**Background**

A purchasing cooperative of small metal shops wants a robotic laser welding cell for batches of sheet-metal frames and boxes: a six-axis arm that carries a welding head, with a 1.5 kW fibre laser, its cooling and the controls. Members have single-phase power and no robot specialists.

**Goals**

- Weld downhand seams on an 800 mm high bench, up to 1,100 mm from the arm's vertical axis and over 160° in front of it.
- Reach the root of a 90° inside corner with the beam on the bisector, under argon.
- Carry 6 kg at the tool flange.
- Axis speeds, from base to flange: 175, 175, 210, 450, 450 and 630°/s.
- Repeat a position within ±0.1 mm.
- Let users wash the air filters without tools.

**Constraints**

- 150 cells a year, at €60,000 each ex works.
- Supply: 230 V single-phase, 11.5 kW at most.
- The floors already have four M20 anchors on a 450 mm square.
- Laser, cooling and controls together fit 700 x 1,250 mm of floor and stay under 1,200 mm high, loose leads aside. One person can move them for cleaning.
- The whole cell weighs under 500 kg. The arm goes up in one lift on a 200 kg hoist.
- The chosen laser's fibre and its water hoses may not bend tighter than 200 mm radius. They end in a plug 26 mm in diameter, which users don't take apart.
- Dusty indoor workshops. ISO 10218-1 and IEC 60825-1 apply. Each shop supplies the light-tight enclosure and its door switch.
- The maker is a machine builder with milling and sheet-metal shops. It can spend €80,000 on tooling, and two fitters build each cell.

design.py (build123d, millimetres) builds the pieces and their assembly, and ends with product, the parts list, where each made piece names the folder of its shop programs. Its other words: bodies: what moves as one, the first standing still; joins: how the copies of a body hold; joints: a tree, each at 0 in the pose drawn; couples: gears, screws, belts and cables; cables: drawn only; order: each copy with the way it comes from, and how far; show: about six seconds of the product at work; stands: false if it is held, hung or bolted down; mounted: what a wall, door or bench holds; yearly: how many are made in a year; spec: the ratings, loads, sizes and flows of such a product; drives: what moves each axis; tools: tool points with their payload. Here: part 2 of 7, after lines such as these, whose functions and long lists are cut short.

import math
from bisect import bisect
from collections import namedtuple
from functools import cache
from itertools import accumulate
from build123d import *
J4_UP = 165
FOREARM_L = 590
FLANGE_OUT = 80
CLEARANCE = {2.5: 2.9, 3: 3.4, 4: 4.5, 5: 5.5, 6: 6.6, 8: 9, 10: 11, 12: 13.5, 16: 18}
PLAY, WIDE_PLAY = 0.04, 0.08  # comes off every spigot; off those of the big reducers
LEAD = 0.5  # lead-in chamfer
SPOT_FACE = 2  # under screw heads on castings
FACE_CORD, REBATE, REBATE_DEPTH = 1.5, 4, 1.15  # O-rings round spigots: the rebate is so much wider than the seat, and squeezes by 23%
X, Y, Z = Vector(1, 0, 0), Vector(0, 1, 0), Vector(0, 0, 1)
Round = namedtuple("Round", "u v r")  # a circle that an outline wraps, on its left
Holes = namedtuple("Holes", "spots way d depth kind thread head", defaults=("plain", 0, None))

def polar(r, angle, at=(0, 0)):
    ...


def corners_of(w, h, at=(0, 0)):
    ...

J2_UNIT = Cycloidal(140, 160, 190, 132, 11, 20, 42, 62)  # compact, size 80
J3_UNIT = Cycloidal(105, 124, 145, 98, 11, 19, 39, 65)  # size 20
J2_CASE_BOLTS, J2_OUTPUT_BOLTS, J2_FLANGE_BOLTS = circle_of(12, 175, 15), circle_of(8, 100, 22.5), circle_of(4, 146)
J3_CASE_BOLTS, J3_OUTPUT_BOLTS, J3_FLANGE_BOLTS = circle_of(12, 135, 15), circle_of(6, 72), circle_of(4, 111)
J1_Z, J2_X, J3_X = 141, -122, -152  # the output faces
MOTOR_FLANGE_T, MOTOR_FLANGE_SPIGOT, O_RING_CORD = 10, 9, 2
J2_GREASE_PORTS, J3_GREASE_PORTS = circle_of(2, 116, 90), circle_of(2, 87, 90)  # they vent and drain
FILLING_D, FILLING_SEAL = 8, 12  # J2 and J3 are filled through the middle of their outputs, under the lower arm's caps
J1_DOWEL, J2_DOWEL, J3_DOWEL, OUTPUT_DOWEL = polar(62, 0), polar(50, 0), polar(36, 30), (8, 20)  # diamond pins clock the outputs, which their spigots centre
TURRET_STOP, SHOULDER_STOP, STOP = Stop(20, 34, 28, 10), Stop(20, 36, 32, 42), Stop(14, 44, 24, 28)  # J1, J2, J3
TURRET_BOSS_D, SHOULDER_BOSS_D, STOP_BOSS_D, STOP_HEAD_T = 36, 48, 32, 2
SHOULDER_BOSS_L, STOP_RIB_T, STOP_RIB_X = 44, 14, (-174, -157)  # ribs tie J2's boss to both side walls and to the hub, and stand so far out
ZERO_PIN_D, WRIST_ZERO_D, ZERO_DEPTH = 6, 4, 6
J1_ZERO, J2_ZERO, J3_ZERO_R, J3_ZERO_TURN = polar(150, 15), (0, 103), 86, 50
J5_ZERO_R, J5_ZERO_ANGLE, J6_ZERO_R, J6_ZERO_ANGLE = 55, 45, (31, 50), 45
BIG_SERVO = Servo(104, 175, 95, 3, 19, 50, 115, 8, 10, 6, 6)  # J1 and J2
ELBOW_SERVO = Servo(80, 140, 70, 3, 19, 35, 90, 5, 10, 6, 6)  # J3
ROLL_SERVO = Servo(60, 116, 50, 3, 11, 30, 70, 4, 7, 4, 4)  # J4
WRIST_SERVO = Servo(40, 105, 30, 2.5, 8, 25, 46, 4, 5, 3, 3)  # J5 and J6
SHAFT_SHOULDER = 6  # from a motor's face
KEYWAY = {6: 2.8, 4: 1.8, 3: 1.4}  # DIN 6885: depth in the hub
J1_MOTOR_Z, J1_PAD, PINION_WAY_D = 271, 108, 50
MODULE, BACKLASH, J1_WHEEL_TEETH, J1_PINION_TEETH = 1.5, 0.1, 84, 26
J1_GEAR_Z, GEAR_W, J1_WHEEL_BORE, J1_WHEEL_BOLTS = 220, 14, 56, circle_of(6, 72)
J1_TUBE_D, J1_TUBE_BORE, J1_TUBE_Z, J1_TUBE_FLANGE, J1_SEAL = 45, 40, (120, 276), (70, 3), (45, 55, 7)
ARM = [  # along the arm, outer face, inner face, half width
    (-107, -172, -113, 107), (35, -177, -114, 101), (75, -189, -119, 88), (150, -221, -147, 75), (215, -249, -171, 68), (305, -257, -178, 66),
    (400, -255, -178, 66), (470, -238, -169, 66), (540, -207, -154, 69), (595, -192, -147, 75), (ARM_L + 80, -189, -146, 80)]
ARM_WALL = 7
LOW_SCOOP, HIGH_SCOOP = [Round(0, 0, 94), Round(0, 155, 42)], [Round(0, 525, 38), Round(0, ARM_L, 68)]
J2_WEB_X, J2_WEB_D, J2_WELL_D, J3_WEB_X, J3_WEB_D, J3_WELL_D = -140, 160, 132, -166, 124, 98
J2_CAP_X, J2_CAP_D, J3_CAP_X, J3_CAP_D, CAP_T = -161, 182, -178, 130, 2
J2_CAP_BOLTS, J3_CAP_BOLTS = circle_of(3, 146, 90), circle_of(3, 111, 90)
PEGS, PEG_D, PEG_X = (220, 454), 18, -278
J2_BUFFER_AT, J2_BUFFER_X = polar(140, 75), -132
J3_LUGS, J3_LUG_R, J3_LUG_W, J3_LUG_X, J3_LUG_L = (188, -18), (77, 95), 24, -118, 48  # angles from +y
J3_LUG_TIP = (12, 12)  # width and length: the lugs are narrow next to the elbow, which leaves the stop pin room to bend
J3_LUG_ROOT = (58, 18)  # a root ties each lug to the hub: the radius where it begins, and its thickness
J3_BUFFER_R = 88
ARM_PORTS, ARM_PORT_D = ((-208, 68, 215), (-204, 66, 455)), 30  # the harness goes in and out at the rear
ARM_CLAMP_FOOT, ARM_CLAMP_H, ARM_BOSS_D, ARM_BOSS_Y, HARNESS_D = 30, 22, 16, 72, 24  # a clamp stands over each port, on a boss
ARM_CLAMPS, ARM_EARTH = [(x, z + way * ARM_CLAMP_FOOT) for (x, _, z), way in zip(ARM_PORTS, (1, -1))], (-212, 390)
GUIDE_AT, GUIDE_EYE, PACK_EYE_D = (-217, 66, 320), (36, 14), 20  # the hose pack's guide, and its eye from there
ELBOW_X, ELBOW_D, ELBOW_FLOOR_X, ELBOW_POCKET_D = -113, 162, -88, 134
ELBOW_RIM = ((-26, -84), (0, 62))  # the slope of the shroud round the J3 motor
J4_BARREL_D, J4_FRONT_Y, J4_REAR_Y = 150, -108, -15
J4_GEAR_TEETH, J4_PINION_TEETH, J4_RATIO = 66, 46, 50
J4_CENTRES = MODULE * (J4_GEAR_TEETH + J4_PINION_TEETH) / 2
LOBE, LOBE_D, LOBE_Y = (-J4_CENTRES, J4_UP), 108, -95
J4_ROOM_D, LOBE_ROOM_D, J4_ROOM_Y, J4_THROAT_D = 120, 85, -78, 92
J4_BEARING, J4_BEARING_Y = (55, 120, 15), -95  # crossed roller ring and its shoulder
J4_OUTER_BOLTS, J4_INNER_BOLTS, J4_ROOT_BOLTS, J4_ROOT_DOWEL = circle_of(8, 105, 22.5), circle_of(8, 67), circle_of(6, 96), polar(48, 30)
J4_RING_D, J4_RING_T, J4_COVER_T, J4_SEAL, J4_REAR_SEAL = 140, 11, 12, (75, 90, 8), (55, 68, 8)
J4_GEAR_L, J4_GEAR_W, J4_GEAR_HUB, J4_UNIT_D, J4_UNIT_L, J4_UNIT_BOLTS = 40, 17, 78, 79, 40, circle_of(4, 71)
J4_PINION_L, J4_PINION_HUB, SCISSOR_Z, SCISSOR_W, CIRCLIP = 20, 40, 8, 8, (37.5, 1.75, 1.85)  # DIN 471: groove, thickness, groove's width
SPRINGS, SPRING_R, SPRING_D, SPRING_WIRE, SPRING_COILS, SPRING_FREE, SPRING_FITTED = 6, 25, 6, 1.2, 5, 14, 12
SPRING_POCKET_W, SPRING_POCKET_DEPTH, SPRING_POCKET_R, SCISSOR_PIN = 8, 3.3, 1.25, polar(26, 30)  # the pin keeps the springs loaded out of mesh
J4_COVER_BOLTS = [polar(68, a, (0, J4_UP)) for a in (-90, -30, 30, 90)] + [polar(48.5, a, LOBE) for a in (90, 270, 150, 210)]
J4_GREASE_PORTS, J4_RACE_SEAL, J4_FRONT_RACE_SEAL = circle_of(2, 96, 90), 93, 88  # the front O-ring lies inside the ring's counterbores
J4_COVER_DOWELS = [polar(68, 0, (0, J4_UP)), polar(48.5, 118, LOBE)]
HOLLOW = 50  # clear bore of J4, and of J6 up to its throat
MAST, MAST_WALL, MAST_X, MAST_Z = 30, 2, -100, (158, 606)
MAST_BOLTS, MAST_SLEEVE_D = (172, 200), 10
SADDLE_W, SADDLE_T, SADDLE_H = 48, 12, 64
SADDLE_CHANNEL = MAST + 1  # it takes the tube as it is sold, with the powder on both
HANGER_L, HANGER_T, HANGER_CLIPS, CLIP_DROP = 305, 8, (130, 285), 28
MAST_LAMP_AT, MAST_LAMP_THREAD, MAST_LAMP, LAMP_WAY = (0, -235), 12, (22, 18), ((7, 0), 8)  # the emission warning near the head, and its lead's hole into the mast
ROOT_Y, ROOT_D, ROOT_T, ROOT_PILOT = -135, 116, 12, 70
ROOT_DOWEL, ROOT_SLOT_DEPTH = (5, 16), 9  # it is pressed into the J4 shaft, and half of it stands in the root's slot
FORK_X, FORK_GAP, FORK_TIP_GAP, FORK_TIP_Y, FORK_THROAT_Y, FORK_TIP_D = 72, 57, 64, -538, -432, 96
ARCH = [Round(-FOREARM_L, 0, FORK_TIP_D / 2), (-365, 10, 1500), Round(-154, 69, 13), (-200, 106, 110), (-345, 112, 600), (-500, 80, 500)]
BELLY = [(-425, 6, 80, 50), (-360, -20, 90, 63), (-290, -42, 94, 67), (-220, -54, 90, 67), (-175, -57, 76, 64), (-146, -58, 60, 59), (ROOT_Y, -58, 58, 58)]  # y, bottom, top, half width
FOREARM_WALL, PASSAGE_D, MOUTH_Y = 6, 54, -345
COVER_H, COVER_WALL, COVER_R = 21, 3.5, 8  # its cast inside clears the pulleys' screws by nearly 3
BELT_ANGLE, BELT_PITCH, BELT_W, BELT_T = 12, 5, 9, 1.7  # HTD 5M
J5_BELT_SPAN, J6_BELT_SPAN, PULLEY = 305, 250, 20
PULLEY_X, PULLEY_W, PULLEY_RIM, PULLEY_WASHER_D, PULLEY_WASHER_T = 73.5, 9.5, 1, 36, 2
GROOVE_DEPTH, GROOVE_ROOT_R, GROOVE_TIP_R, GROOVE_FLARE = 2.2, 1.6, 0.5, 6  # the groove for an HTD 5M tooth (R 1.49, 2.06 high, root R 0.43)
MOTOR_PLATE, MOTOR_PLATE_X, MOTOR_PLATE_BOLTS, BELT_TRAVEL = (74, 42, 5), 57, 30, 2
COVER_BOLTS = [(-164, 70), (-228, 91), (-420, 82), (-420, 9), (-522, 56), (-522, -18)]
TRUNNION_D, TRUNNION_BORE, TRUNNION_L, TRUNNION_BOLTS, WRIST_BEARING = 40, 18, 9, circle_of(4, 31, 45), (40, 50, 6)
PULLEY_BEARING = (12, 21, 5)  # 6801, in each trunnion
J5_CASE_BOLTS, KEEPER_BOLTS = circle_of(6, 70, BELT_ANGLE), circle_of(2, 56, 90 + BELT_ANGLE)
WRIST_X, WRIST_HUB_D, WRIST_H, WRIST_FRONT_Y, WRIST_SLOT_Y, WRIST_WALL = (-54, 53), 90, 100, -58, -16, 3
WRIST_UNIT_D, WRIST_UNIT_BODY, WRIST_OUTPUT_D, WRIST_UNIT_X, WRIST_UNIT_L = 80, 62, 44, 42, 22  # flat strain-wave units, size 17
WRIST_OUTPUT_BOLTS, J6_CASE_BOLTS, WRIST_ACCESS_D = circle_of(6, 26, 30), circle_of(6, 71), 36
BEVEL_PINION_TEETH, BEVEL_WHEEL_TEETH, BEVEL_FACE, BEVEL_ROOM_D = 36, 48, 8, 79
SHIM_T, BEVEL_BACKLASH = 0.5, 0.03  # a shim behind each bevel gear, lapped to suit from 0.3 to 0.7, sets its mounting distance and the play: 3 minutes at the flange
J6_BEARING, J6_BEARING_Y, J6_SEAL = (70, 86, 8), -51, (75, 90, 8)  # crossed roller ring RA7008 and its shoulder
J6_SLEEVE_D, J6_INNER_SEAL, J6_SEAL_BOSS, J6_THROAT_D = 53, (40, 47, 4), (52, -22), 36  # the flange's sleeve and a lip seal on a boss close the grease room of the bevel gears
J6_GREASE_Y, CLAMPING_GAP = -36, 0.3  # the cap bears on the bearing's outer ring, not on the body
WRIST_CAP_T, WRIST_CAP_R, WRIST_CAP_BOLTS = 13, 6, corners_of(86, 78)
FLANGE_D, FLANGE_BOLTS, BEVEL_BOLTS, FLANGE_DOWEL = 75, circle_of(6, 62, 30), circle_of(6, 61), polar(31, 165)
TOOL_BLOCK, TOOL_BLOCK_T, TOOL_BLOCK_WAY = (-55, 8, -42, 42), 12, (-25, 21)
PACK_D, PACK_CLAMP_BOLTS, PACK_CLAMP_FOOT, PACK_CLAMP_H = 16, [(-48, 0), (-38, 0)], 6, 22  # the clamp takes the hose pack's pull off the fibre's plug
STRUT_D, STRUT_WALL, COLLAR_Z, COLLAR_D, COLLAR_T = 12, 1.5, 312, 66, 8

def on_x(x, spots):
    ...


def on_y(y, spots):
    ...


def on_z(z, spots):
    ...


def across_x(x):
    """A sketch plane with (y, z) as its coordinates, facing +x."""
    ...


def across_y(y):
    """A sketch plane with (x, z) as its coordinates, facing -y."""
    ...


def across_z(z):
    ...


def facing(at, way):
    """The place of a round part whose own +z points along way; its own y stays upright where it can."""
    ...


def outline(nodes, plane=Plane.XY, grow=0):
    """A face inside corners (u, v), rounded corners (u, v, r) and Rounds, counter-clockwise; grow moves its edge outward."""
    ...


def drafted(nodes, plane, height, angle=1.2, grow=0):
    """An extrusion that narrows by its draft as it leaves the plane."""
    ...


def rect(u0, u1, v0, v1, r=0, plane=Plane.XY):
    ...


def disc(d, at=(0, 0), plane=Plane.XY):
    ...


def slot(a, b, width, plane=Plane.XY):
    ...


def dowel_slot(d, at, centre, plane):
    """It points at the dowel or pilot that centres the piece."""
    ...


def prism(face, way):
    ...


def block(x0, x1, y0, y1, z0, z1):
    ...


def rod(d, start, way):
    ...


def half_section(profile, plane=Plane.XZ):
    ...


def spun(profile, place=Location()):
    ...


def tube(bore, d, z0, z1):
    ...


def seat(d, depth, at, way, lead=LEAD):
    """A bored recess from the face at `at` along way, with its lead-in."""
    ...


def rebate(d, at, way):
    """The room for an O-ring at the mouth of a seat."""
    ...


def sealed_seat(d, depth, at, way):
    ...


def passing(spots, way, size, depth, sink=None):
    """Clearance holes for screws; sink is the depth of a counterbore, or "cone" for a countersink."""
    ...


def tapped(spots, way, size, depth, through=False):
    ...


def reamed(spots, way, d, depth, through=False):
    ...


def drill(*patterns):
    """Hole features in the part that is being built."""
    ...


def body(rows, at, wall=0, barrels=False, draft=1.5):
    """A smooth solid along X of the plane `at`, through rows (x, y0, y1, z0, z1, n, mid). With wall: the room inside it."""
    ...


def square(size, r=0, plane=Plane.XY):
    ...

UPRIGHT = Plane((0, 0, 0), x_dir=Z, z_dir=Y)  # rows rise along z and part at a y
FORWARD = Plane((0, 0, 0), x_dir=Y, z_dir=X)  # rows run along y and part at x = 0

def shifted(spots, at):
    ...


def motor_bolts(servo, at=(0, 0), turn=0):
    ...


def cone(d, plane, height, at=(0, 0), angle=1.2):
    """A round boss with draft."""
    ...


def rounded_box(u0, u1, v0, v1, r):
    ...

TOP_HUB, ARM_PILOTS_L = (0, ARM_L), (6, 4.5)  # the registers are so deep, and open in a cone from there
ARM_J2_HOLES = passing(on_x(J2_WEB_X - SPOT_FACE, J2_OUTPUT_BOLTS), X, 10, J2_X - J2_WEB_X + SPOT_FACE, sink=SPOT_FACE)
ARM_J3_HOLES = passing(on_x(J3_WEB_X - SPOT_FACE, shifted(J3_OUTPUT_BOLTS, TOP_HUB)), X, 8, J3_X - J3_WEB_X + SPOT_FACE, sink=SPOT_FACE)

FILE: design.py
ARM_CAP_HOLES = [tapped(on_x(J2_CAP_X, J2_CAP_BOLTS), X, 4, 8), tapped(on_x(J3_CAP_X, shifted(J3_CAP_BOLTS, TOP_HUB)), X, 4, 8)]
ARM_BUFFER_HOLE = reamed(on_x(J2_BUFFER_X, [J2_BUFFER_AT]), -X, SHOULDER_STOP.pin, SHOULDER_STOP.seated + 1)
ARM_GUIDE_HOLE = tapped([Vector(GUIDE_AT)], -Y, 5, ARM_WALL + 1, through=True)
ARM_CLAMP_HOLES, ARM_EARTH_HOLE = (tapped(on_y(ARM_BOSS_Y, spots), -Y, size, 14, through=True) for spots, size in ((ARM_CLAMPS, 6), ([ARM_EARTH], 5)))
ARM_TOOLING = passing(on_x(-130, [(0, z) for z in (115, 165, 515, 560)]), -X, 6, 45)  # for the screws that hold it on the mill
HUBS = [((0, 0), J2_X, J2_WEB_X, J2_WEB_D, J2_WELL_D, J2_CAP_X), (TOP_HUB, J3_X, J3_WEB_X, J3_WEB_D, J3_WELL_D, J3_CAP_X)]
ARM_DOWEL_HOLES = [reamed(on_x(face, shifted([spot], at)), -X, OUTPUT_DOWEL[0], OUTPUT_DOWEL[1] / 2) for spot, (at, face, *_) in zip((J2_DOWEL, J3_DOWEL), HUBS)]
ARM_FILLING_HOLES = [tapped(on_x(web - SPOT_FACE, [at]), X, FILLING_D, face - web + SPOT_FACE, through=True) for at, face, web, *_ in HUBS]
ARM_ZERO_HOLES = [reamed(on_x(-122, [J2_ZERO]), -X, ZERO_PIN_D, 18, through=True), reamed(on_x(J3_LUG_X, [polar(J3_ZERO_R, J3_LUGS[0], TOP_HUB)]), -X, ZERO_PIN_D, J3_LUG_L, through=True)]


def arm_loft(wall=0):
    return body([(z, outer, inner, -half, half, 7, 0) for z, outer, inner, half in ARM], UPRIGHT, wall, barrels=True, draft=1.2)


def lug_roots():
    inner, thick = J3_LUG_ROOT
    return [prism(across_x(J3_LUG_X - J3_LUG_L) * Pos(*TOP_HUB) * Rot(0, 0, angle) * rect(inner, J3_LUG_R[1], -J3_LUG_W / 2, J3_LUG_W / 2, 4), X * thick) for angle in J3_LUGS]


@cache
def arm_skin():
    with BuildPart() as skin:
        add(arm_loft())
        add([rod(PEG_D, (PEG_X, 0, z), X * 42) for z in PEGS])
        add(rod(SHOULDER_BOSS_D, (J2_BUFFER_X, *J2_BUFFER_AT), -X * 24))
        add([cone(ARM_BOSS_D, across_y(ARM_BOSS_Y), 12, at, -3) for at in (*ARM_CLAMPS, ARM_EARTH)])
        for width, back, r in ((J3_LUG_TIP[0], 0, 3), (J3_LUG_W, J3_LUG_TIP[1], 4)):
            extrude([across_x(J3_LUG_X - back) * Pos(*TOP_HUB) * Rot(0, 0, angle) * rect(*J3_LUG_R, -width / 2, width / 2, r) for angle in J3_LUGS], back - J3_LUG_L)
        add(lug_roots())
    return skin.part


@cache
def arm_scoops():
    """The openings in the outer wall, down to the middle of the arm."""
    middle = [((outer + inner) / 2, z) for z, outer, inner, _ in ARM]
    with BuildPart() as scoops:
        extrude([outline(nodes, across_x(-320)) for nodes in (LOW_SCOOP, HIGH_SCOOP)], 220)
        extrude(outline([*middle, (-320, middle[-1][1]), (-320, middle[0][1])], across_y(120)), 240, mode=Mode.INTERSECT)
    return scoops.solids()


def hub_web(at, face, web, web_d, well_d, cap):
    """The disc that bears on a reducer, with a ring for the cap."""
    return spun([(0, face + 2), (web_d, face + 2), (web_d - 2, cap), (well_d + 2, cap), (well_d, web - SPOT_FACE, 3), (0, web - SPOT_FACE)], facing((0, *at), X))


def stop_ribs():
    """The boss of J2's stop pin inside the arm, a rib across to both side walls, and a rib down to the hub."""
    (y, z), (across, down), inner = J2_BUFFER_AT, STOP_RIB_X, ARM[0][2]
    with BuildPart() as ribs:
        add(rod(SHOULDER_BOSS_D - 4, (inner, y, z), X * (J2_BUFFER_X - SHOULDER_BOSS_L - inner)))
        add(block(across, inner, -ARM[0][3], ARM[0][3], z - STOP_RIB_T / 2, z + STOP_RIB_T / 2))
        extrude(slot((y, z), (y / 2 + 2, z / 2 + 7), STOP_RIB_T, across_x(inner)), down - inner)
    return ribs.part


@cache
def arm_room():
    with BuildPart() as room:
        add([arm_loft(ARM_WALL), *arm_scoops()])
        add([rod(ARM_PORT_D, (x, 0, z), Y * 100) for x, _, z in ARM_PORTS])
        add([hub_web(*hub) for hub in HUBS], mode=Mode.SUBTRACT)
        add([stop_ribs(), *lug_roots()], mode=Mode.SUBTRACT)
    return room.part


def make_lower_arm():
    with BuildPart() as arm:
        add(arm_skin())
        add(arm_room(), mode=Mode.SUBTRACT)
        for unit, deep, (at, face, *_) in zip((J2_UNIT, J3_UNIT), ARM_PILOTS_L, HUBS):
            register = [(0, 0), (unit.output, 0), (unit.output, deep), (unit.output + 8, deep + 4), (0, deep + 4)]
            add([spun(register, facing((face, *at), X)), rebate(FILLING_SEAL, (face, *at), -X)], mode=Mode.SUBTRACT)
        drill(ARM_J2_HOLES, ARM_J3_HOLES, ARM_BUFFER_HOLE, ARM_GUIDE_HOLE, ARM_CLAMP_HOLES, ARM_EARTH_HOLE, *ARM_CAP_HOLES, *ARM_DOWEL_HOLES, *ARM_FILLING_HOLES, *ARM_ZERO_HOLES, ARM_TOOLING)
    return arm.part


# ---- Elbow

J4_AT = (0, J4_UP)
ELBOW_NECK = [Round(0, 0, ELBOW_D / 2), (J4_REAR_Y - 5, 88, 6), (J4_REAR_Y - 5, 150, 8), (LOBE_Y + 2, 150, 8), (LOBE_Y + 2, 60, 60)]
ELBOW_POCKET = [Round(0, 0, ELBOW_POCKET_D / 2), Round(-40, 72, 12), Round(-68, 72, 12)]
ELBOW_J3_HOLES = tapped(on_x(ELBOW_X, J3_CASE_BOLTS), X, 6, 14)
ELBOW_BOSS_L, ELBOW_BUFFER_HOLE = STOP.seated + 1, reamed(on_x(ELBOW_X, [(0, J3_BUFFER_R)]), X, STOP.pin, STOP.seated + 2)
ELBOW_BEARING_HOLES = tapped(on_y(J4_BEARING_Y, shifted(J4_OUTER_BOLTS, J4_AT)), Y, 5, 11)
ELBOW_MAST_HOLES = tapped(on_y(LOBE_Y, [(MAST_X, z) for z in MAST_BOLTS]), Y, 6, 11)
ELBOW_COVER_HOLES = tapped(on_y(J4_REAR_Y, J4_COVER_BOLTS), -Y, 5, 15)
ELBOW_DOWEL_HOLES = reamed(on_y(J4_REAR_Y, J4_COVER_DOWELS), -Y, 5, 8)
ELBOW_ZERO_HOLES = [reamed(on_x(ELBOW_X, [polar(J3_ZERO_R, J3_LUGS[0] - J3_ZERO_TURN)]), X, ZERO_PIN_D, ZERO_DEPTH),
                    reamed(on_z(J4_UP + J4_BARREL_D / 2 - 2, [(0, (J4_FRONT_Y + J4_BEARING_Y) / 2)]), -Z, WRIST_ZERO_D, ZERO_DEPTH)]


def gear_case(barrel_d=J4_BARREL_D, lobe_d=LOBE_D):
    return [Round(*J4_AT, barrel_d / 2), Round(*LOBE, lobe_d / 2)]


@cache
def elbow_skin():
    with BuildPart() as skin:
        add(drafted(ELBOW_NECK, across_x(0), ELBOW_X, 1.1))
        extrude(outline([ELBOW_RIM[0], (10, ELBOW_RIM[0][1]), (10, ELBOW_RIM[1][1]), ELBOW_RIM[1]], across_y(120)), 240, mode=Mode.SUBTRACT)
        extrude(disc(J4_BARREL_D - 4, J4_AT, across_y(J4_REAR_Y)), J4_REAR_Y - J4_FRONT_Y)
        extrude(outline(gear_case(), across_y(J4_REAR_Y)), J4_REAR_Y - LOBE_Y)
        add(drafted([Round(0, 60, 20), Round(0, J3_BUFFER_R, STOP_BOSS_D / 2)], across_x(ELBOW_X + ELBOW_BOSS_L), -ELBOW_BOSS_L))
    return skin.part


@cache
def elbow_rooms():
    with BuildPart() as pocket:
        add(drafted(ELBOW_POCKET, across_x(1), ELBOW_FLOOR_X - 1, 1.5, 2))
        fillet(pocket.faces().sort_by(Axis.X)[0].edges(), 3)
    with BuildPart() as gears:
        add(drafted(gear_case(J4_ROOM_D, LOBE_ROOM_D), across_y(J4_REAR_Y + 1), J4_REAR_Y + 1 - J4_ROOM_Y, 1))
        fillet(gears.faces().sort_by(Axis.Y)[0].edges(), 3)
        add(rod(J4_THROAT_D, (0, J4_ROOM_Y + 1, J4_UP), -Y * 40))
    return [pocket.part, gears.part]


def make_elbow():
    with BuildPart() as elbow:
        add(elbow_skin())
        add(elbow_rooms(), mode=Mode.SUBTRACT)
        add(seat(J3_UNIT.body, ELBOW_FLOOR_X - ELBOW_X + 1, X * ELBOW_X, X), mode=Mode.SUBTRACT)
        add([seat(J4_BEARING[1], J4_BEARING_Y - J4_FRONT_Y, (0, J4_FRONT_Y, J4_UP), Y), rebate(J4_RACE_SEAL, (0, J4_BEARING_Y, J4_UP), Y)], mode=Mode.SUBTRACT)
        drill(ELBOW_J3_HOLES, ELBOW_BUFFER_HOLE, ELBOW_BEARING_HOLES, ELBOW_MAST_HOLES, ELBOW_COVER_HOLES, ELBOW_DOWEL_HOLES, *ELBOW_ZERO_HOLES)
    return elbow.part


# ---- Forearm. J5 is driven on its +x side, J6 on its -x side.

TIP = (-FOREARM_L, 0)
BELT_SIDES = {1: J5_BELT_SPAN, -1: J6_BELT_SPAN}


def on_belt_line(along, across=0):
    return polar(across, BELT_ANGLE + 90, polar(along, BELT_ANGLE, TIP))


def belt_box(span, length, width, r):
    return [(*on_belt_line(span + u, v), r) for u, v in corners_of(length, width)]


def plate_pocket(span):
    return belt_box(span, MOTOR_PLATE[0] + 2 * BELT_TRAVEL + 2, MOTOR_PLATE[1] + 2, 5.5)


def motor_window(span):
    return belt_box(span, WRIST_SERVO.square + 2 * BELT_TRAVEL + 2, MOTOR_PLATE[1] + 2, 5.5)


FOREARM_ROOT_HOLES = tapped(on_y(ROOT_Y, J4_ROOT_BOLTS), -Y, 6, 12)
FOREARM_ZERO_HOLE = reamed(on_x(FORK_X, [polar(J5_ZERO_R, J5_ZERO_ANGLE, TIP)]), -X, WRIST_ZERO_D, FORK_X - FORK_TIP_GAP, through=True)
FOREARM_PLATE_HOLES = {side: tapped(on_x(side * MOTOR_PLATE_X, [on_belt_line(span + k * MOTOR_PLATE_BOLTS) for k in (1, -1)]), -X * side, 4, 7, through=True) for side, span in BELT_SIDES.items()}
FOREARM_COVER_HOLES = {side: tapped(on_x(side * FORK_X, COVER_BOLTS), -X * side, 4, 10.5) for side in BELT_SIDES}
FOREARM_J5_HOLES = passing(on_x(FORK_X, shifted(J5_CASE_BOLTS, TIP)), -X, 4, FORK_X - FORK_TIP_GAP, sink=4)
FOREARM_KEEPER_HOLES = tapped(on_x(-FORK_X, shifted(KEEPER_BOLTS, TIP)), X, 4, FORK_X - FORK_TIP_GAP - 1, through=True)
FOREARM_TOOLING_AT = [(-200, 76), (-414, 40), (-414, 62)]  # under the covers, for the sunk screws that hold it on the mill
FOREARM_TOOLING = [holes for side in BELT_SIDES for holes in (Holes(on_x(side * FORK_X, FOREARM_TOOLING_AT), -X * side, 14, 5, "blind"), passing(on_x(side * FORK_X, FOREARM_TOOLING_AT), -X * side, 6, FORK_X))]


def belly(wall=0):
    rows = [(y, bottom, top, -half, half, 2.3 if y < ROOT_Y - 20 else 2, 0) for y, bottom, top, half in BELLY]
    return body([(rows[0][0] + wall, *rows[0][1:]), *rows[1:-2]] if wall else rows, FORWARD, wall, draft=0)


def fork_gap(grow=0):
    return prism(outline(rounded_box(-FORK_GAP, FORK_GAP, -FOREARM_L - 140, FORK_THROAT_Y, FORK_GAP - 4), across_z(-90), grow), Z * 230)


def forearm_mouth():
    """Where the cable way comes out under the arch."""
    return prism(slot((0, FORK_THROAT_Y), (0, MOUTH_Y), PASSAGE_D + 2), -Z * 55)


@cache
def forearm_skin():
    with BuildPart() as skin:
        add([drafted(ARCH, across_x(0), side * FORK_X, 1.5) for side in BELT_SIDES])
        add(belly())
    return skin.part


@cache
def forearm_room():
    with BuildPart() as room:
        add([drafted(ARCH, across_x(0), side * (FORK_X - FOREARM_WALL - 2), 1.5, -FOREARM_WALL) for side in BELT_SIDES])
        add([block(-FORK_X, FORK_X, -FOREARM_L - 60, FORK_THROAT_Y + 30, -90, 140), block(-FORK_X, FORK_X, BELLY[4][0] - 4, 0, -90, 140)], mode=Mode.SUBTRACT)
        add(belly(FOREARM_WALL))
        add(fork_gap(FOREARM_WALL), mode=Mode.SUBTRACT)
        for side, span in BELT_SIDES.items():
            extrude(outline(plate_pocket(span), across_x(side * (MOTOR_PLATE_X - 7)), 6), side * 25, mode=Mode.SUBTRACT)
            add([rod(d, (side * (FORK_X - 16), *at), X * side * 16) for d, at in ((16, COVER_BOLTS[1]), (22, FOREARM_TOOLING_AT[0]))], mode=Mode.SUBTRACT)
        add([rod(PASSAGE_D, Y * (ROOT_Y + 1), Y * (FORK_THROAT_Y - ROOT_Y - 20)), forearm_mouth()])
    return [room.part, fork_gap()]


def root_slot():
    return dowel_slot(ROOT_DOWEL[0], J4_ROOT_DOWEL, (0, 0), across_y(ROOT_Y - ROOT_SLOT_DEPTH))


def make_forearm():
    with BuildPart() as forearm:
        add(forearm_skin())
        add(forearm_room(), mode=Mode.SUBTRACT)
        extrude(rect(-FORK_TIP_GAP - 1, FORK_TIP_GAP, -FOREARM_L - 80, FORK_TIP_Y, 10.5, across_z(-90)), 200, mode=Mode.SUBTRACT)
        add(seat(ROOT_PILOT, 4, Y * ROOT_Y, -Y), mode=Mode.SUBTRACT)
        for side, span in BELT_SIDES.items():
            extrude(outline(plate_pocket(span), across_x(side * MOTOR_PLATE_X)), side * 20, mode=Mode.SUBTRACT)
            extrude(outline(motor_window(span), across_x(side * MOTOR_PLATE_X)), -side * 8, mode=Mode.SUBTRACT)
        add([seat(TRUNNION_D, 10, (FORK_X, *TIP), -X), seat(WRIST_BEARING[1], WRIST_BEARING[2], (-FORK_X, *TIP), X), rod(WRIST_BEARING[1] - 3, (-FORK_X, *TIP), X * 10)], mode=Mode.SUBTRACT)
        extrude(root_slot(), ROOT_SLOT_DEPTH, dir=Y, mode=Mode.SUBTRACT)
        drill(FOREARM_ROOT_HOLES, FOREARM_ZERO_HOLE, FOREARM_J5_HOLES, FOREARM_KEEPER_HOLES, *FOREARM_PLATE_HOLES.values(), *FOREARM_COVER_HOLES.values(), *FOREARM_TOOLING)
    return forearm.part


# The covers lie on their rims: their x and y are the forearm's y and z.
COVER_HOLES = passing(on_z(COVER_H, COVER_BOLTS), -Z, 4, COVER_H, sink="cone")
COVER_IN, COVER_DRAFT, COVER_BOSS_D = 2, 3, 12  # the cover stays inside the arch, by the arch's draft


def cover_skin():
    with BuildPart() as skin:
        add(drafted(ARCH, Plane.XY, COVER_H, COVER_DRAFT, -COVER_IN))
        fillet(skin.faces().sort_by(Axis.Z)[-1].edges(), COVER_R)
    return skin.part


def cover_room():
    with BuildPart() as room:
        add(drafted(ARCH, Plane.XY, COVER_H - COVER_WALL, COVER_DRAFT, -COVER_IN - COVER_WALL))
        fillet(room.faces().sort_by(Axis.Z)[-1].edges(), COVER_R - COVER_WALL)
        add([cone(COVER_BOSS_D, across_z(COVER_H), -COVER_H, at, COVER_DRAFT) for at in COVER_BOLTS], mode=Mode.SUBTRACT)
    return room.part


@cache
def make_j5_cover():
    with BuildPart() as cover:
        add(cover_skin())
        add(cover_room(), mode=Mode.SUBTRACT)
        drill(COVER_HOLES)
    return cover.part


def make_j6_cover():
    with BuildPart() as cover:
        add(make_j5_cover())
        mirror(about=Plane.YZ, mode=Mode.REPLACE)
    return cover.part


# ======== Turned pieces and gears. Each is built about its own z.

def turned(profile, *patterns):
    with BuildPart() as piece:
        revolve(half_section(profile), Axis.Z)
        if patterns:
            drill(*patterns)
    return piece.part


def spur_outline(teeth, plane=Plane.XY):
    """Involute teeth at 20 degrees, the first on +x."""
    pitch, pressure = MODULE * teeth / 2, math.radians(20)
    base, root, tip = pitch * math.cos(pressure), pitch - 1.25 * MODULE, pitch + MODULE
    involute = lambda a: math.tan(a) - a
    half = lambda r: math.degrees((math.pi * MODULE / 2 - BACKLASH) / (2 * pitch) + involute(pressure) - involute(math.acos(min(base / r, 1))))
    edges = []
    for k in range(teeth):
        spot = lambda r, side, tooth=k: polar(r, 360 * tooth / teeth + side * half(r))
        edges += [Edge.make_three_point_arc(spot(root, -1), spot(pitch, -1), spot(tip, -1)), Edge.make_line(spot(tip, -1), spot(tip, 1)),
                  Edge.make_three_point_arc(spot(tip, 1), spot(pitch, 1), spot(root, 1)), Edge.make_line(spot(root, 1), spot(root, -1, k + 1))]
    return plane * Face(Wire(edges))


def tip_d(teeth):
    return MODULE * (teeth + 2)


def geared(profile, teeth, z0, z1):
    """A turned blank with its tooth gaps cut from z0 to z1."""
    with BuildPart() as gear:
        revolve(half_section(profile), Axis.Z)
        extrude(disc(tip_d(teeth) + 2, plane=across_z(z0)) - spur_outline(teeth, across_z(z0)), z1 - z0, dir=Z, mode=Mode.SUBTRACT)
    return gear.part


def keyway(servo, z0, z1):
    """DIN 6885, toward +x."""
    return block(0, servo.shaft / 2 + KEYWAY[servo.key], -servo.key / 2, servo.key / 2, z0, z1)


J1_TUBE_SEAL, J1_TUBE_RIM = J1_TUBE_FLANGE[0] - REBATE, J1_TUBE_FLANGE[0] - 0.4  # its O-ring holds it down in the base
J1_TUBE_PROFILE = [(J1_TUBE_BORE, J1_TUBE_Z[0] - J1_Z, 1), (J1_TUBE_D - PLAY, J1_TUBE_Z[0] - J1_Z, LEAD), (J1_TUBE_D - PLAY, -J1_TUBE_FLANGE[1]), (J1_TUBE_RIM, -J1_TUBE_FLANGE[1]), (J1_TUBE_RIM, -REBATE_DEPTH),
                   (J1_TUBE_SEAL, -REBATE_DEPTH), (J1_TUBE_SEAL, -0.1), (J1_TUBE_D - PLAY, -0.1), (J1_TUBE_D - PLAY, J1_TUBE_Z[1] - J1_Z, 1), (J1_TUBE_BORE, J1_TUBE_Z[1] - J1_Z, 1)]


def make_cable_tube():
    return turned(J1_TUBE_PROFILE)


def stop_profile(stop):
    shank, head = stop.pin - WIDE_PLAY, stop.pin + 4
    return [(0, -stop.seated), (shank, -stop.seated, LEAD), (shank, stop.length), (head, stop.length), (head, stop.length + STOP_HEAD_T, LEAD), (0, stop.length + STOP_HEAD_T)]


def make_stop_pin():
    return turned(stop_profile(STOP))


def make_turret_stop_pin():
    return turned(stop_profile(TURRET_STOP))


def make_shoulder_stop_pin():
    return turned(stop_profile(SHOULDER_STOP))

J1_WHEEL_PROFILE = [(J1_WHEEL_BORE, 0, LEAD), (tip_d(J1_WHEEL_TEETH), 0), (tip_d(J1_WHEEL_TEETH), GEAR_W), (J1_WHEEL_BORE, GEAR_W, LEAD)]
J1_WHEEL_HOLES = passing(on_z(GEAR_W, J1_WHEEL_BOLTS), -Z, 5, GEAR_W, sink=2)


def make_j1_wheel():
    with BuildPart() as wheel:
        add(geared(J1_WHEEL_PROFILE, J1_WHEEL_TEETH, 0, GEAR_W))
        drill(J1_WHEEL_HOLES)
    return wheel.part


J1_PINION_Z, J1_PINION_W, J1_PINION_HUB = J1_GEAR_Z - 1, GEAR_W + 2, 32
J1_PINION_L = J1_MOTOR_Z - SHAFT_SHOULDER - J1_PINION_Z
J1_PINION_PROFILE = [(BIG_SERVO.shaft, 0), (tip_d(J1_PINION_TEETH), 0), (tip_d(J1_PINION_TEETH), J1_PINION_W), (J1_PINION_HUB, J1_PINION_W), (J1_PINION_HUB, J1_PINION_L, LEAD), (BIG_SERVO.shaft, J1_PINION_L, LEAD)]


def make_j1_pinion():
    with BuildPart() as pinion:
        add(geared(J1_PINION_PROFILE, J1_PINION_TEETH, 0, J1_PINION_W))
        add(keyway(BIG_SERVO, 0, J1_PINION_L), mode=Mode.SUBTRACT)
    return pinion.part


O_RING_GROOVE = (-4.8, -2.2, 1.55)  # from, to, depth


def motor_flange_profile(unit, servo):
    spigot, (low, high, deep) = unit.bore - PLAY, O_RING_GROOVE
    return [(40, -MOTOR_FLANGE_SPIGOT), (spigot, -MOTOR_FLANGE_SPIGOT, LEAD), (spigot, low), (unit.bore - 2 * deep, low), (unit.bore - 2 * deep, high), (spigot, high), (spigot, 0),
            (unit.body - 1, 0), (unit.body - 1, MOTOR_FLANGE_T, LEAD), (servo.spigot + REBATE, MOTOR_FLANGE_T), (servo.spigot + REBATE, MOTOR_FLANGE_T - REBATE_DEPTH),
            (servo.spigot, MOTOR_FLANGE_T - REBATE_DEPTH, LEAD), (servo.spigot, MOTOR_FLANGE_T - 4), (40, MOTOR_FLANGE_T - 4)]


J2_FLANGE_HOLES = [passing(on_z(MOTOR_FLANGE_T, J2_FLANGE_BOLTS), -Z, 6, MOTOR_FLANGE_T), tapped(on_z(MOTOR_FLANGE_T, motor_bolts(BIG_SERVO)), -Z, 8, 12),
                   tapped(on_z(MOTOR_FLANGE_T, J2_GREASE_PORTS), -Z, 6, MOTOR_FLANGE_T + MOTOR_FLANGE_SPIGOT, through=True)]
J3_FLANGE_HOLES = [passing(on_z(MOTOR_FLANGE_T, J3_FLANGE_BOLTS), -Z, 5, MOTOR_FLANGE_T), tapped(on_z(MOTOR_FLANGE_T, motor_bolts(ELBOW_SERVO)), -Z, 5, 7.5),
                   tapped(on_z(MOTOR_FLANGE_T, J3_GREASE_PORTS), -Z, 5, MOTOR_FLANGE_T + MOTOR_FLANGE_SPIGOT, through=True)]


def make_j2_motor_flange():
    return turned(motor_flange_profile(J2_UNIT, BIG_SERVO), *J2_FLANGE_HOLES)


def make_j3_motor_flange():
    return turned(motor_flange_profile(J3_UNIT, ELBOW_SERVO), *J3_FLANGE_HOLES)


# ---- J4. These point forward, from the bearing's front face, or back, from its shoulder.

J4_RACE_Y = J4_BEARING_Y - J4_BEARING[2]
J4_RING_PROFILE = [(J4_SEAL[0] + 3, REBATE_DEPTH), (J4_FRONT_RACE_SEAL + REBATE, REBATE_DEPTH), (J4_FRONT_RACE_SEAL + REBATE, 0), (J4_BEARING[1], 0), (J4_BEARING[1], -1.5), (J4_RING_D, -1.5), (J4_RING_D, J4_RING_T, 2),
                   (J4_SEAL[1], J4_RING_T, LEAD), (J4_SEAL[1], J4_RING_T - J4_SEAL[2]), (J4_SEAL[0] + 3, J4_RING_T - J4_SEAL[2])]
J4_RING_HOLES = passing(on_z(J4_RING_T, J4_OUTER_BOLTS), -Z, 5, J4_RING_T, sink=5)


def make_j4_seal_ring():
    return turned(J4_RING_PROFILE, J4_RING_HOLES)


J4_SHAFT_FACE, J4_SHAFT_END = J4_RACE_Y - ROOT_Y, J4_RACE_Y - J4_REAR_Y - J4_COVER_T - 3
J4_SHAFT_PROFILE = [(HOLLOW, J4_SHAFT_END, LEAD), (J4_BEARING[0] - PLAY, J4_SHAFT_END, 1), (J4_BEARING[0] - PLAY, 0), (J4_SEAL[0], 0, 1), (J4_SEAL[0], J4_SHAFT_FACE - ROOT_T), (ROOT_D, J4_SHAFT_FACE - ROOT_T, LEAD),
                    (ROOT_D, J4_SHAFT_FACE, LEAD), (ROOT_PILOT - PLAY, J4_SHAFT_FACE), (ROOT_PILOT - PLAY, J4_SHAFT_FACE + 3, LEAD), (HOLLOW, J4_SHAFT_FACE + 3, 1)]
J4_SHAFT_HOLES = [passing(on_z(J4_SHAFT_FACE - ROOT_T, J4_ROOT_BOLTS), Z, 6, ROOT_T, sink=6), reamed(on_z(J4_SHAFT_FACE - ROOT_T, [J4_ROOT_DOWEL]), Z, ROOT_DOWEL[0], ROOT_T, through=True),
                  tapped(on_z(0, J4_INNER_BOLTS), Z, 5, 12), reamed(on_y(ROOT_D / 2, [(0, J4_SHAFT_FACE - ROOT_T / 2)]), -Y, WRIST_ZERO_D, ZERO_DEPTH)]


def make_j4_shaft():
    return turned(J4_SHAFT_PROFILE, *J4_SHAFT_HOLES)


J4_GEAR_PROFILE = [(J4_BEARING[0], 0, LEAD), (J4_GEAR_HUB, 0, LEAD), (J4_GEAR_HUB, J4_GEAR_L - J4_GEAR_W), (tip_d(J4_GEAR_TEETH), J4_GEAR_L - J4_GEAR_W), (tip_d(J4_GEAR_TEETH), J4_GEAR_L), (J4_BEARING[0], J4_GEAR_L, LEAD)]
J4_GEAR_HOLES = passing(on_z(J4_GEAR_L, J4_INNER_BOLTS), -Z, 5, J4_GEAR_L)


def make_j4_gear():
    with BuildPart() as gear:
        add(geared(J4_GEAR_PROFILE, J4_GEAR_TEETH, J4_GEAR_L - J4_GEAR_W, J4_GEAR_L))
        drill(J4_GEAR_HOLES)
    return gear.part


CIRCLIP_Z, SCISSOR_HUB_D = SCISSOR_Z + SCISSOR_W, J4_PINION_HUB - PLAY
J4_PINION_PROFILE = [(12, 0), (WRIST_OUTPUT_D, 0), (WRIST_OUTPUT_D, -2, LEAD), (tip_d(J4_PINION_TEETH), -2), (tip_d(J4_PINION_TEETH), SCISSOR_Z), (SCISSOR_HUB_D, SCISSOR_Z), (SCISSOR_HUB_D, CIRCLIP_Z),
                     (CIRCLIP[0], CIRCLIP_Z), (CIRCLIP[0], CIRCLIP_Z + CIRCLIP[2]), (SCISSOR_HUB_D, CIRCLIP_Z + CIRCLIP[2]), (SCISSOR_HUB_D, J4_PINION_L, LEAD), (12, J4_PINION_L)]
J4_PINION_HOLES = passing(on_z(J4_PINION_L, WRIST_OUTPUT_BOLTS), -Z, 4, J4_PINION_L, sink=7)
J4_PINION_PIN_HOLE, SCISSOR_PIN_HOLE = Holes(on_z(SCISSOR_Z, [SCISSOR_PIN]), -Z, 4.1, SCISSOR_Z + 2), passing(on_z(SCISSOR_W, [SCISSOR_PIN]), -Z, 4, SCISSOR_W)
SCISSOR_PROFILE = [(J4_PINION_HUB, 0, LEAD), (tip_d(J4_PINION_TEETH), 0), (tip_d(J4_PINION_TEETH), SCISSOR_W), (J4_PINION_HUB, SCISSOR_W, LEAD)]
HALF_BACKLASH = math.degrees(BACKLASH / (MODULE * J4_PINION_TEETH / 2))  # each half of the pinion stands so far from the middle of its play


def spring_pockets(z, way):
    """Each is as long as a free spring. Those of the two halves are staggered, so that a spring bears on one half at each end."""
    middle = way * (SPRING_FREE - SPRING_FITTED) / 2
    pocket = rect(SPRING_R - SPRING_POCKET_W / 2, SPRING_R + SPRING_POCKET_W / 2, middle - SPRING_FREE / 2, middle + SPRING_FREE / 2, SPRING_POCKET_R, across_z(z))
    return [pocket.rotate(Axis.Z, 360 * k / SPRINGS + (way - 1) * HALF_BACKLASH) for k in range(SPRINGS)]


def make_j4_pinion():
    with BuildPart() as pinion:
        add(geared(J4_PINION_PROFILE, J4_PINION_TEETH, -2, SCISSOR_Z))
        extrude(spring_pockets(SCISSOR_Z, 1), -SPRING_POCKET_DEPTH, mode=Mode.SUBTRACT)
        drill(J4_PINION_HOLES, J4_PINION_PIN_HOLE)
    return pinion.part


def make_scissor_gear():
    with BuildPart() as gear:
        add(geared(SCISSOR_PROFILE, J4_PINION_TEETH, 0, SCISSOR_W))
        extrude(spring_pockets(0, -1), SPRING_POCKET_DEPTH, mode=Mode.SUBTRACT)
        drill(SCISSOR_PIN_HOLE)
    return gear.part


def make_scissor_spring():
    return turned(tube(SPRING_D - 2 * SPRING_WIRE, SPRING_D, 0, SPRING_FITTED))


# The gear cover lies with its outside up; its x is the elbow's -x, and its origin is on the J4 axis.
def on_cover(spots):
    return [(-x, z - J4_UP) for x, z in spots]


COVER_LOBE = (J4_CENTRES, 0)
GEAR_COVER = [Round(0, 0, J4_BARREL_D / 2), Round(*COVER_LOBE, LOBE_D / 2)]
GEAR_COVER_HOLES = passing(on_z(J4_COVER_T, on_cover(J4_COVER_BOLTS)), -Z, 5, J4_COVER_T)
GEAR_COVER_UNIT_HOLES = passing(on_z(J4_COVER_T, shifted(J4_UNIT_BOLTS, COVER_LOBE)), -Z, 4, J4_COVER_T, sink=4.5)
GEAR_COVER_OTHER_HOLES = [tapped(on_z(J4_COVER_T, motor_bolts(ROLL_SERVO, COVER_LOBE)), -Z, 4, 8.2), reamed(on_z(J4_COVER_T, on_cover(J4_COVER_DOWELS[1:])), -Z, 5, J4_COVER_T, through=True),
                          tapped(on_z(J4_COVER_T, J4_GREASE_PORTS), -Z, 8, J4_COVER_T, through=True)]


def gear_cover_slot():
    return dowel_slot(ELBOW_DOWEL_HOLES.d, *on_cover(J4_COVER_DOWELS), Plane.XY)


def make_gear_cover():
    with BuildPart() as cover:
        extrude(outline(GEAR_COVER), J4_COVER_T)
        extrude([disc(J4_REAR_SEAL[0] + 2), disc(ROLL_SERVO.spigot, COVER_LOBE), gear_cover_slot()], J4_COVER_T, dir=Z, mode=Mode.SUBTRACT)
        add([seat(J4_REAR_SEAL[1], J4_REAR_SEAL[2], Z * J4_COVER_T, -Z), *sealed_seat(ROLL_SERVO.spigot, 4, (*COVER_LOBE, J4_COVER_T), -Z)], mode=Mode.SUBTRACT)
        drill(GEAR_COVER_HOLES, GEAR_COVER_UNIT_HOLES, *GEAR_COVER_OTHER_HOLES)
    return cover.part


# ---- Mast

MAST_L = MAST_Z[1] - MAST_Z[0]
MAST_HOLES = Holes(on_y(-MAST / 2, [(0, z - MAST_Z[0]) for z in MAST_BOLTS]), Y, MAST_SLEEVE_D, MAST)  # sleeves in them take the screws' squeeze


def make_mast():
    with BuildPart() as mast:
        extrude(square(MAST, 2 * MAST_WALL), MAST_L)
        extrude(square(MAST - 2 * MAST_WALL, MAST_WALL), MAST_L, mode=Mode.SUBTRACT)
        drill(MAST_HOLES)
    return mast.part


SADDLE_HOLES = passing(on_z(SADDLE_T, [(0, z - MAST_Z[0]) for z in MAST_BOLTS]), -Z, 6, SADDLE_T, sink=6)


def make_mast_saddle():
    """It lies on the mast's front face and reaches round its sides."""
    with BuildPart() as saddle:
        extrude(rect(-SADDLE_W / 2, SADDLE_W / 2, 0, SADDLE_H, 3, across_z(2 - MAST)), SADDLE_T + MAST - 2)
        extrude(rect(-SADDLE_CHANNEL / 2, SADDLE_CHANNEL / 2, -1, SADDLE_H + 1), -MAST, mode=Mode.SUBTRACT)
        drill(SADDLE_HOLES)
    return saddle.part


HANGER_OUTLINE = rounded_box(-MAST / 2 - 2, MAST / 2 + 2, MAST / 2 + 2 - HANGER_L - 10, MAST / 2 + 2, 5)
CLIPS = [(0, -y) for y in HANGER_CLIPS]
HANGER_HOLES = [passing(on_z(HANGER_T, CLIPS), -Z, 5, HANGER_T), tapped(on_z(HANGER_T, [MAST_LAMP_AT]), -Z, MAST_LAMP_THREAD, HANGER_T, through=True), Holes(on_z(HANGER_T, LAMP_WAY[:1]), -Z, LAMP_WAY[1], HANGER_T)]


def make_hanger():
    with BuildPart() as hanger:
        extrude(outline(HANGER_OUTLINE), HANGER_T)
        drill(*HANGER_HOLES)
    return hanger.part


# ---- Belt drives. Pulleys count outward from the foot of their teeth.

PULLEY_D = round(PULLEY * BELT_PITCH / math.pi - 1.14, 2)  # HTD 5M, over the tips
GROOVE_R, PULLEY_HUB_Z = PULLEY_D / 2 - GROOVE_DEPTH + GROOVE_ROOT_R, MOTOR_PLATE_X + SHAFT_SHOULDER - PULLEY_X


@cache
def pulley_teeth():
    """Grooves with a round root and flanks that open outward, and rounded tips between them."""
    groove = outline([Round(GROOVE_R, 0, GROOVE_ROOT_R), Round(GROOVE_R + 2, 0, GROOVE_ROOT_R + 2 * math.sin(math.radians(GROOVE_FLARE)))])
    with BuildSketch() as teeth:
        Circle(PULLEY_D / 2)
        add([groove.rotate(Axis.Z, 360 * k / PULLEY) for k in range(PULLEY)], mode=Mode.SUBTRACT)
        fillet([v for v in teeth.vertices() if Vector(v).length > PULLEY_D / 2 - 1e-4], GROOVE_TIP_R)
    return teeth.face()


def pulley_rim(bore):
    return [(PULLEY_WASHER_D, -PULLEY_RIM), (PULLEY_WASHER_D, 0), (PULLEY_D, 0), (PULLEY_D, PULLEY_W), (bore, PULLEY_W)]


MOTOR_PULLEY_PROFILE = [(WRIST_SERVO.shaft, PULLEY_HUB_Z), (16, PULLEY_HUB_Z, LEAD), (16, -PULLEY_RIM), *pulley_rim(WRIST_SERVO.shaft)]


def make_motor_pulley():
    with BuildPart() as pulley:
        revolve(half_section(MOTOR_PULLEY_PROFILE), Axis.Z)
        extrude(disc(PULLEY_WASHER_D + 2) - pulley_teeth(), PULLEY_W, dir=Z, mode=Mode.SUBTRACT)
        add(keyway(WRIST_SERVO, -20, 20), mode=Mode.SUBTRACT)
    return pulley.part


TRUNNION_X = WRIST_UNIT_X + WRIST_UNIT_L - 1.5
STUB_Z, STUB_D, STUB_L, STUB_FLAT = TRUNNION_X - PULLEY_X, 8, 6.5, 3.2
NECK_D, NECK_SHOULDER_D, NECK_Z = PULLEY_BEARING[0] - PLAY / 2, 14.5, STUB_Z + TRUNNION_L
INPUT_PULLEY_PROFILE = [(CLEARANCE[3], STUB_Z - STUB_L), (STUB_D - PLAY, STUB_Z - STUB_L, 0.3), (STUB_D - PLAY, STUB_Z), (NECK_D, STUB_Z, 0.3), (NECK_D, NECK_Z), (NECK_SHOULDER_D, NECK_Z),
                        (NECK_SHOULDER_D, -PULLEY_RIM), *pulley_rim(CLEARANCE[3])]


def make_input_pulley():
    with BuildPart() as pulley:
        revolve(half_section(INPUT_PULLEY_PROFILE), Axis.Z)
        extrude(disc(PULLEY_WASHER_D + 2) - pulley_teeth(), PULLEY_W, dir=Z, mode=Mode.SUBTRACT)
        add(block(STUB_FLAT, 10, -5, 5, STUB_Z - STUB_L, STUB_Z), mode=Mode.SUBTRACT)
    return pulley.part


def make_pulley_washer():
    with BuildPart() as washer:
        extrude(disc(PULLEY_WASHER_D) - disc(CLEARANCE[3]), PULLEY_WASHER_T)
    return washer.part


MOTOR_PLATE_SLOTS = [((k * MOTOR_PLATE_BOLTS - BELT_TRAVEL, 0), (k * MOTOR_PLATE_BOLTS + BELT_TRAVEL, 0)) for k in (1, -1)]
MOTOR_PLATE_HOLES = tapped(on_z(MOTOR_PLATE[2], motor_bolts(WRIST_SERVO)), -Z, 4, MOTOR_PLATE[2], through=True)
MOTOR_PLATE_OUTLINE = rounded_box(-MOTOR_PLATE[0] / 2, MOTOR_PLATE[0] / 2, -MOTOR_PLATE[1] / 2, MOTOR_PLATE[1] / 2, 5)


def make_motor_plate():
    with BuildPart() as plate:
        extrude(outline(MOTOR_PLATE_OUTLINE), MOTOR_PLATE[2])
        extrude([disc(WRIST_SERVO.spigot), *(slot(a, b, CLEARANCE[4]) for a, b in MOTOR_PLATE_SLOTS)], MOTOR_PLATE[2], mode=Mode.SUBTRACT)
        drill(MOTOR_PLATE_HOLES)
    return plate.part


TRUNNION_SEAT_D, TRUNNION_SEAT_Z = PULLEY_BEARING[1] - 0.01, TRUNNION_L - PULLEY_BEARING[2]  # a light press fit
TRUNNION_PROFILE = [(TRUNNION_BORE, 0), (TRUNNION_D - PLAY / 2, 0, LEAD), (TRUNNION_D - PLAY / 2, TRUNNION_L, LEAD), (TRUNNION_SEAT_D, TRUNNION_L, LEAD), (TRUNNION_SEAT_D, TRUNNION_SEAT_Z), (TRUNNION_BORE, TRUNNION_SEAT_Z)]
TRUNNION_HOLES = passing(on_z(TRUNNION_L, TRUNNION_BOLTS), -Z, 3, TRUNNION_L, sink=3.5)


def make_trunnion():
    return turned(TRUNNION_PROFILE, TRUNNION_HOLES)


# ---- Wrist

WRIST_FACE_Y = WRIST_FRONT_Y + CLAMPING_GAP
WRIST_OUTLINE = [Round(0, 0, WRIST_HUB_D / 2), (WRIST_FACE_Y, WRIST_H / 2), (WRIST_FACE_Y, -WRIST_H / 2)]
WRIST_J5_HOLES = passing(on_x(HOLLOW / 2, WRIST_OUTPUT_BOLTS), X, 4, WRIST_UNIT_X - HOLLOW / 2, sink=9)
WRIST_J6_HOLES = tapped(on_x(WRIST_X[0], J6_CASE_BOLTS), X, 3, 7)
WRIST_CAP_TAPS = tapped(on_y(WRIST_FACE_Y, WRIST_CAP_BOLTS), Y, 4, 10)
WRIST_GREASE_HOLES = [tapped(on_z(side * (WRIST_H / 2 - 2), [(0, J6_GREASE_Y)]), -Z * side, 6, (WRIST_H - BEVEL_ROOM_D) / 2 - 2, through=True) for side in (1, -1)]
WRIST_ZERO_HOLE = reamed(on_x(WRIST_X[1], [polar(J5_ZERO_R, J5_ZERO_ANGLE + 90)]), -X, WRIST_ZERO_D, ZERO_DEPTH)
BEVEL_ROOM_X, BEVEL_ROOM_Y = -HOLLOW / 2 - WRIST_WALL, WRIST_SLOT_Y - WRIST_WALL


def make_wrist_body():
    with BuildPart() as wrist:
        extrude(outline(WRIST_OUTLINE, across_x(WRIST_X[0])), WRIST_X[1] - WRIST_X[0])
        add(block(-HOLLOW / 2, HOLLOW / 2, WRIST_SLOT_Y, WRIST_HUB_D, -WRIST_H, WRIST_H), mode=Mode.SUBTRACT)
        add([*sealed_seat(J6_BEARING[1], J6_BEARING_Y - WRIST_FRONT_Y, Y * WRIST_FRONT_Y, Y), rod(BEVEL_ROOM_D, Y * BEVEL_ROOM_Y, -Y * 35)], mode=Mode.SUBTRACT)
        add(rod(J6_SEAL_BOSS[0], Y * J6_SEAL_BOSS[1], Y * (BEVEL_ROOM_Y - J6_SEAL_BOSS[1])))
        add([seat(*J6_INNER_SEAL[1:], Y * J6_SEAL_BOSS[1], Y), rod(J6_INNER_SEAL[0] + 2, Y * WRIST_SLOT_Y, -Y * 5)], mode=Mode.SUBTRACT)
        add([*sealed_seat(WRIST_UNIT_BODY, BEVEL_ROOM_X - WRIST_X[0], X * WRIST_X[0], X), rod(WRIST_ACCESS_D, X * BEVEL_ROOM_X, X * WRIST_WALL)], mode=Mode.SUBTRACT)
        add([rod(WRIST_UNIT_BODY + 2, X * (WRIST_UNIT_X + 2), X * 12), seat(WRIST_OUTPUT_D, 2, X * (WRIST_UNIT_X + 2), -X)], mode=Mode.SUBTRACT)
        drill(WRIST_J5_HOLES, WRIST_J6_HOLES, WRIST_CAP_TAPS, *WRIST_GREASE_HOLES, WRIST_ZERO_HOLE)
    return wrist.part


WRIST_CAP_OUTLINE = rounded_box(*WRIST_X, -WRIST_H / 2, WRIST_H / 2, WRIST_CAP_R)
WRIST_CAP_HOLES = passing(on_z(WRIST_CAP_T, WRIST_CAP_BOLTS), -Z, 4, WRIST_CAP_T, sink=5)
WRIST_CAP_ZERO_HOLE = reamed(on_z(WRIST_CAP_T, [polar(J6_ZERO_R[1], J6_ZERO_ANGLE)]), -Z, WRIST_ZERO_D, ZERO_DEPTH)
J6_RACE_Y = J6_BEARING_Y - J6_BEARING[2]


def make_wrist_cap():
    with BuildPart() as cap:
        extrude(outline(WRIST_CAP_OUTLINE), WRIST_CAP_T)
        add([rod(BEVEL_ROOM_D, Vector(), Z * WRIST_CAP_T), rod(J6_BEARING[1], Vector(), Z * (WRIST_FRONT_Y - J6_RACE_Y)), seat(J6_SEAL[1], J6_SEAL[2], Z * WRIST_CAP_T, -Z)], mode=Mode.SUBTRACT)
        drill(WRIST_CAP_HOLES, WRIST_CAP_ZERO_HOLE)
    return cap.part


FLANGE_L = FLANGE_OUT + J6_RACE_Y
SLEEVE_Z, TRACK_Z = 0.5 - FLANGE_OUT - J6_SEAL_BOSS[1], -FLANGE_OUT - WRIST_SLOT_Y + 0.5
FLANGE_PROFILE = [(J6_THROAT_D, TRACK_Z, LEAD), (J6_INNER_SEAL[0], TRACK_Z, 1), (J6_INNER_SEAL[0], SLEEVE_Z), (J6_SLEEVE_D, SLEEVE_Z, LEAD), (J6_SLEEVE_D, -FLANGE_L - 4.5), (J6_BEARING[0] - PLAY / 2, -FLANGE_L - 4.5, LEAD),
                  (J6_BEARING[0] - PLAY / 2, -FLANGE_L), (FLANGE_D, -FLANGE_L, LEAD), (FLANGE_D, 0, LEAD), (HOLLOW, 0, 1), (HOLLOW, SLEEVE_Z + 3), (J6_THROAT_D, SLEEVE_Z + 3, 1)]
FLANGE_BEVEL_HOLES = passing(on_z(0, BEVEL_BOLTS), -Z, 4, FLANGE_L + 4.5, sink=4.5)
FLANGE_TOOL_HOLES = [tapped(on_z(0, FLANGE_BOLTS), -Z, 4, 10), reamed(on_z(0, [FLANGE_DOWEL]), -Z, 4, 6), reamed(on_z(0, [polar(J6_ZERO_R[0], J6_ZERO_ANGLE)]), -Z, WRIST_ZERO_D, ZERO_DEPTH)]


def make_tool_flange():
    return turned(FLANGE_PROFILE, FLANGE_BEVEL_HOLES, *FLANGE_TOOL_HOLES)


def make_pinion_shim():
    return plate_of(disc(WRIST_OUTPUT_D - 0.4), SHIM_T, discs(CLEARANCE[4], WRIST_OUTPUT_BOLTS))


def make_wheel_shim():
    return plate_of(disc(FLANGE_D + 1), SHIM_T, [disc(J6_BEARING[0] + 0.3)])


# ======== Tool: a welded strut bracket and the laser head

TOOL_BLOCK_HOLES = passing(on_z(TOOL_BLOCK_T, FLANGE_BOLTS[1:5]), -Z, 4, TOOL_BLOCK_T)
TOOL_DOWEL_HOLE = reamed(on_z(TOOL_BLOCK_T, [FLANGE_DOWEL]), -Z, 4, TOOL_BLOCK_T, through=True)
TOOL_CLAMP_HOLES = tapped(on_z(TOOL_BLOCK_T, PACK_CLAMP_BOLTS), -Z, 4, TOOL_BLOCK_T, through=True)
TOOL_BLOCK_OUTLINE = [(TOOL_BLOCK[0], TOOL_BLOCK[2], 4), (TOOL_BLOCK[1], TOOL_BLOCK[2], 4), (TOOL_BLOCK[1], -TOOL_BLOCK_WAY[1], 2), (TOOL_BLOCK_WAY[0], -TOOL_BLOCK_WAY[1], 20), (*TOOL_BLOCK_WAY, 20),
                      (TOOL_BLOCK[1], TOOL_BLOCK_WAY[1], 2), (TOOL_BLOCK[1], TOOL_BLOCK[3], 4), (TOOL_BLOCK[0], TOOL_BLOCK[3], 4)]


def make_tool_block():
    with BuildPart() as plate:
        extrude(outline(TOOL_BLOCK_OUTLINE), TOOL_BLOCK_T)
        drill(TOOL_BLOCK_HOLES, TOOL_DOWEL_HOLE, TOOL_CLAMP_HOLES)
    return plate.part


def strut_run(strut, side=1):
    (x0, y0), (x1, y1) = strut
    return Vector(x0, side * y0, TOOL_BLOCK_T), Vector(x1 - x0, side * (y1 - y0), COLLAR_Z - TOOL_BLOCK_T)
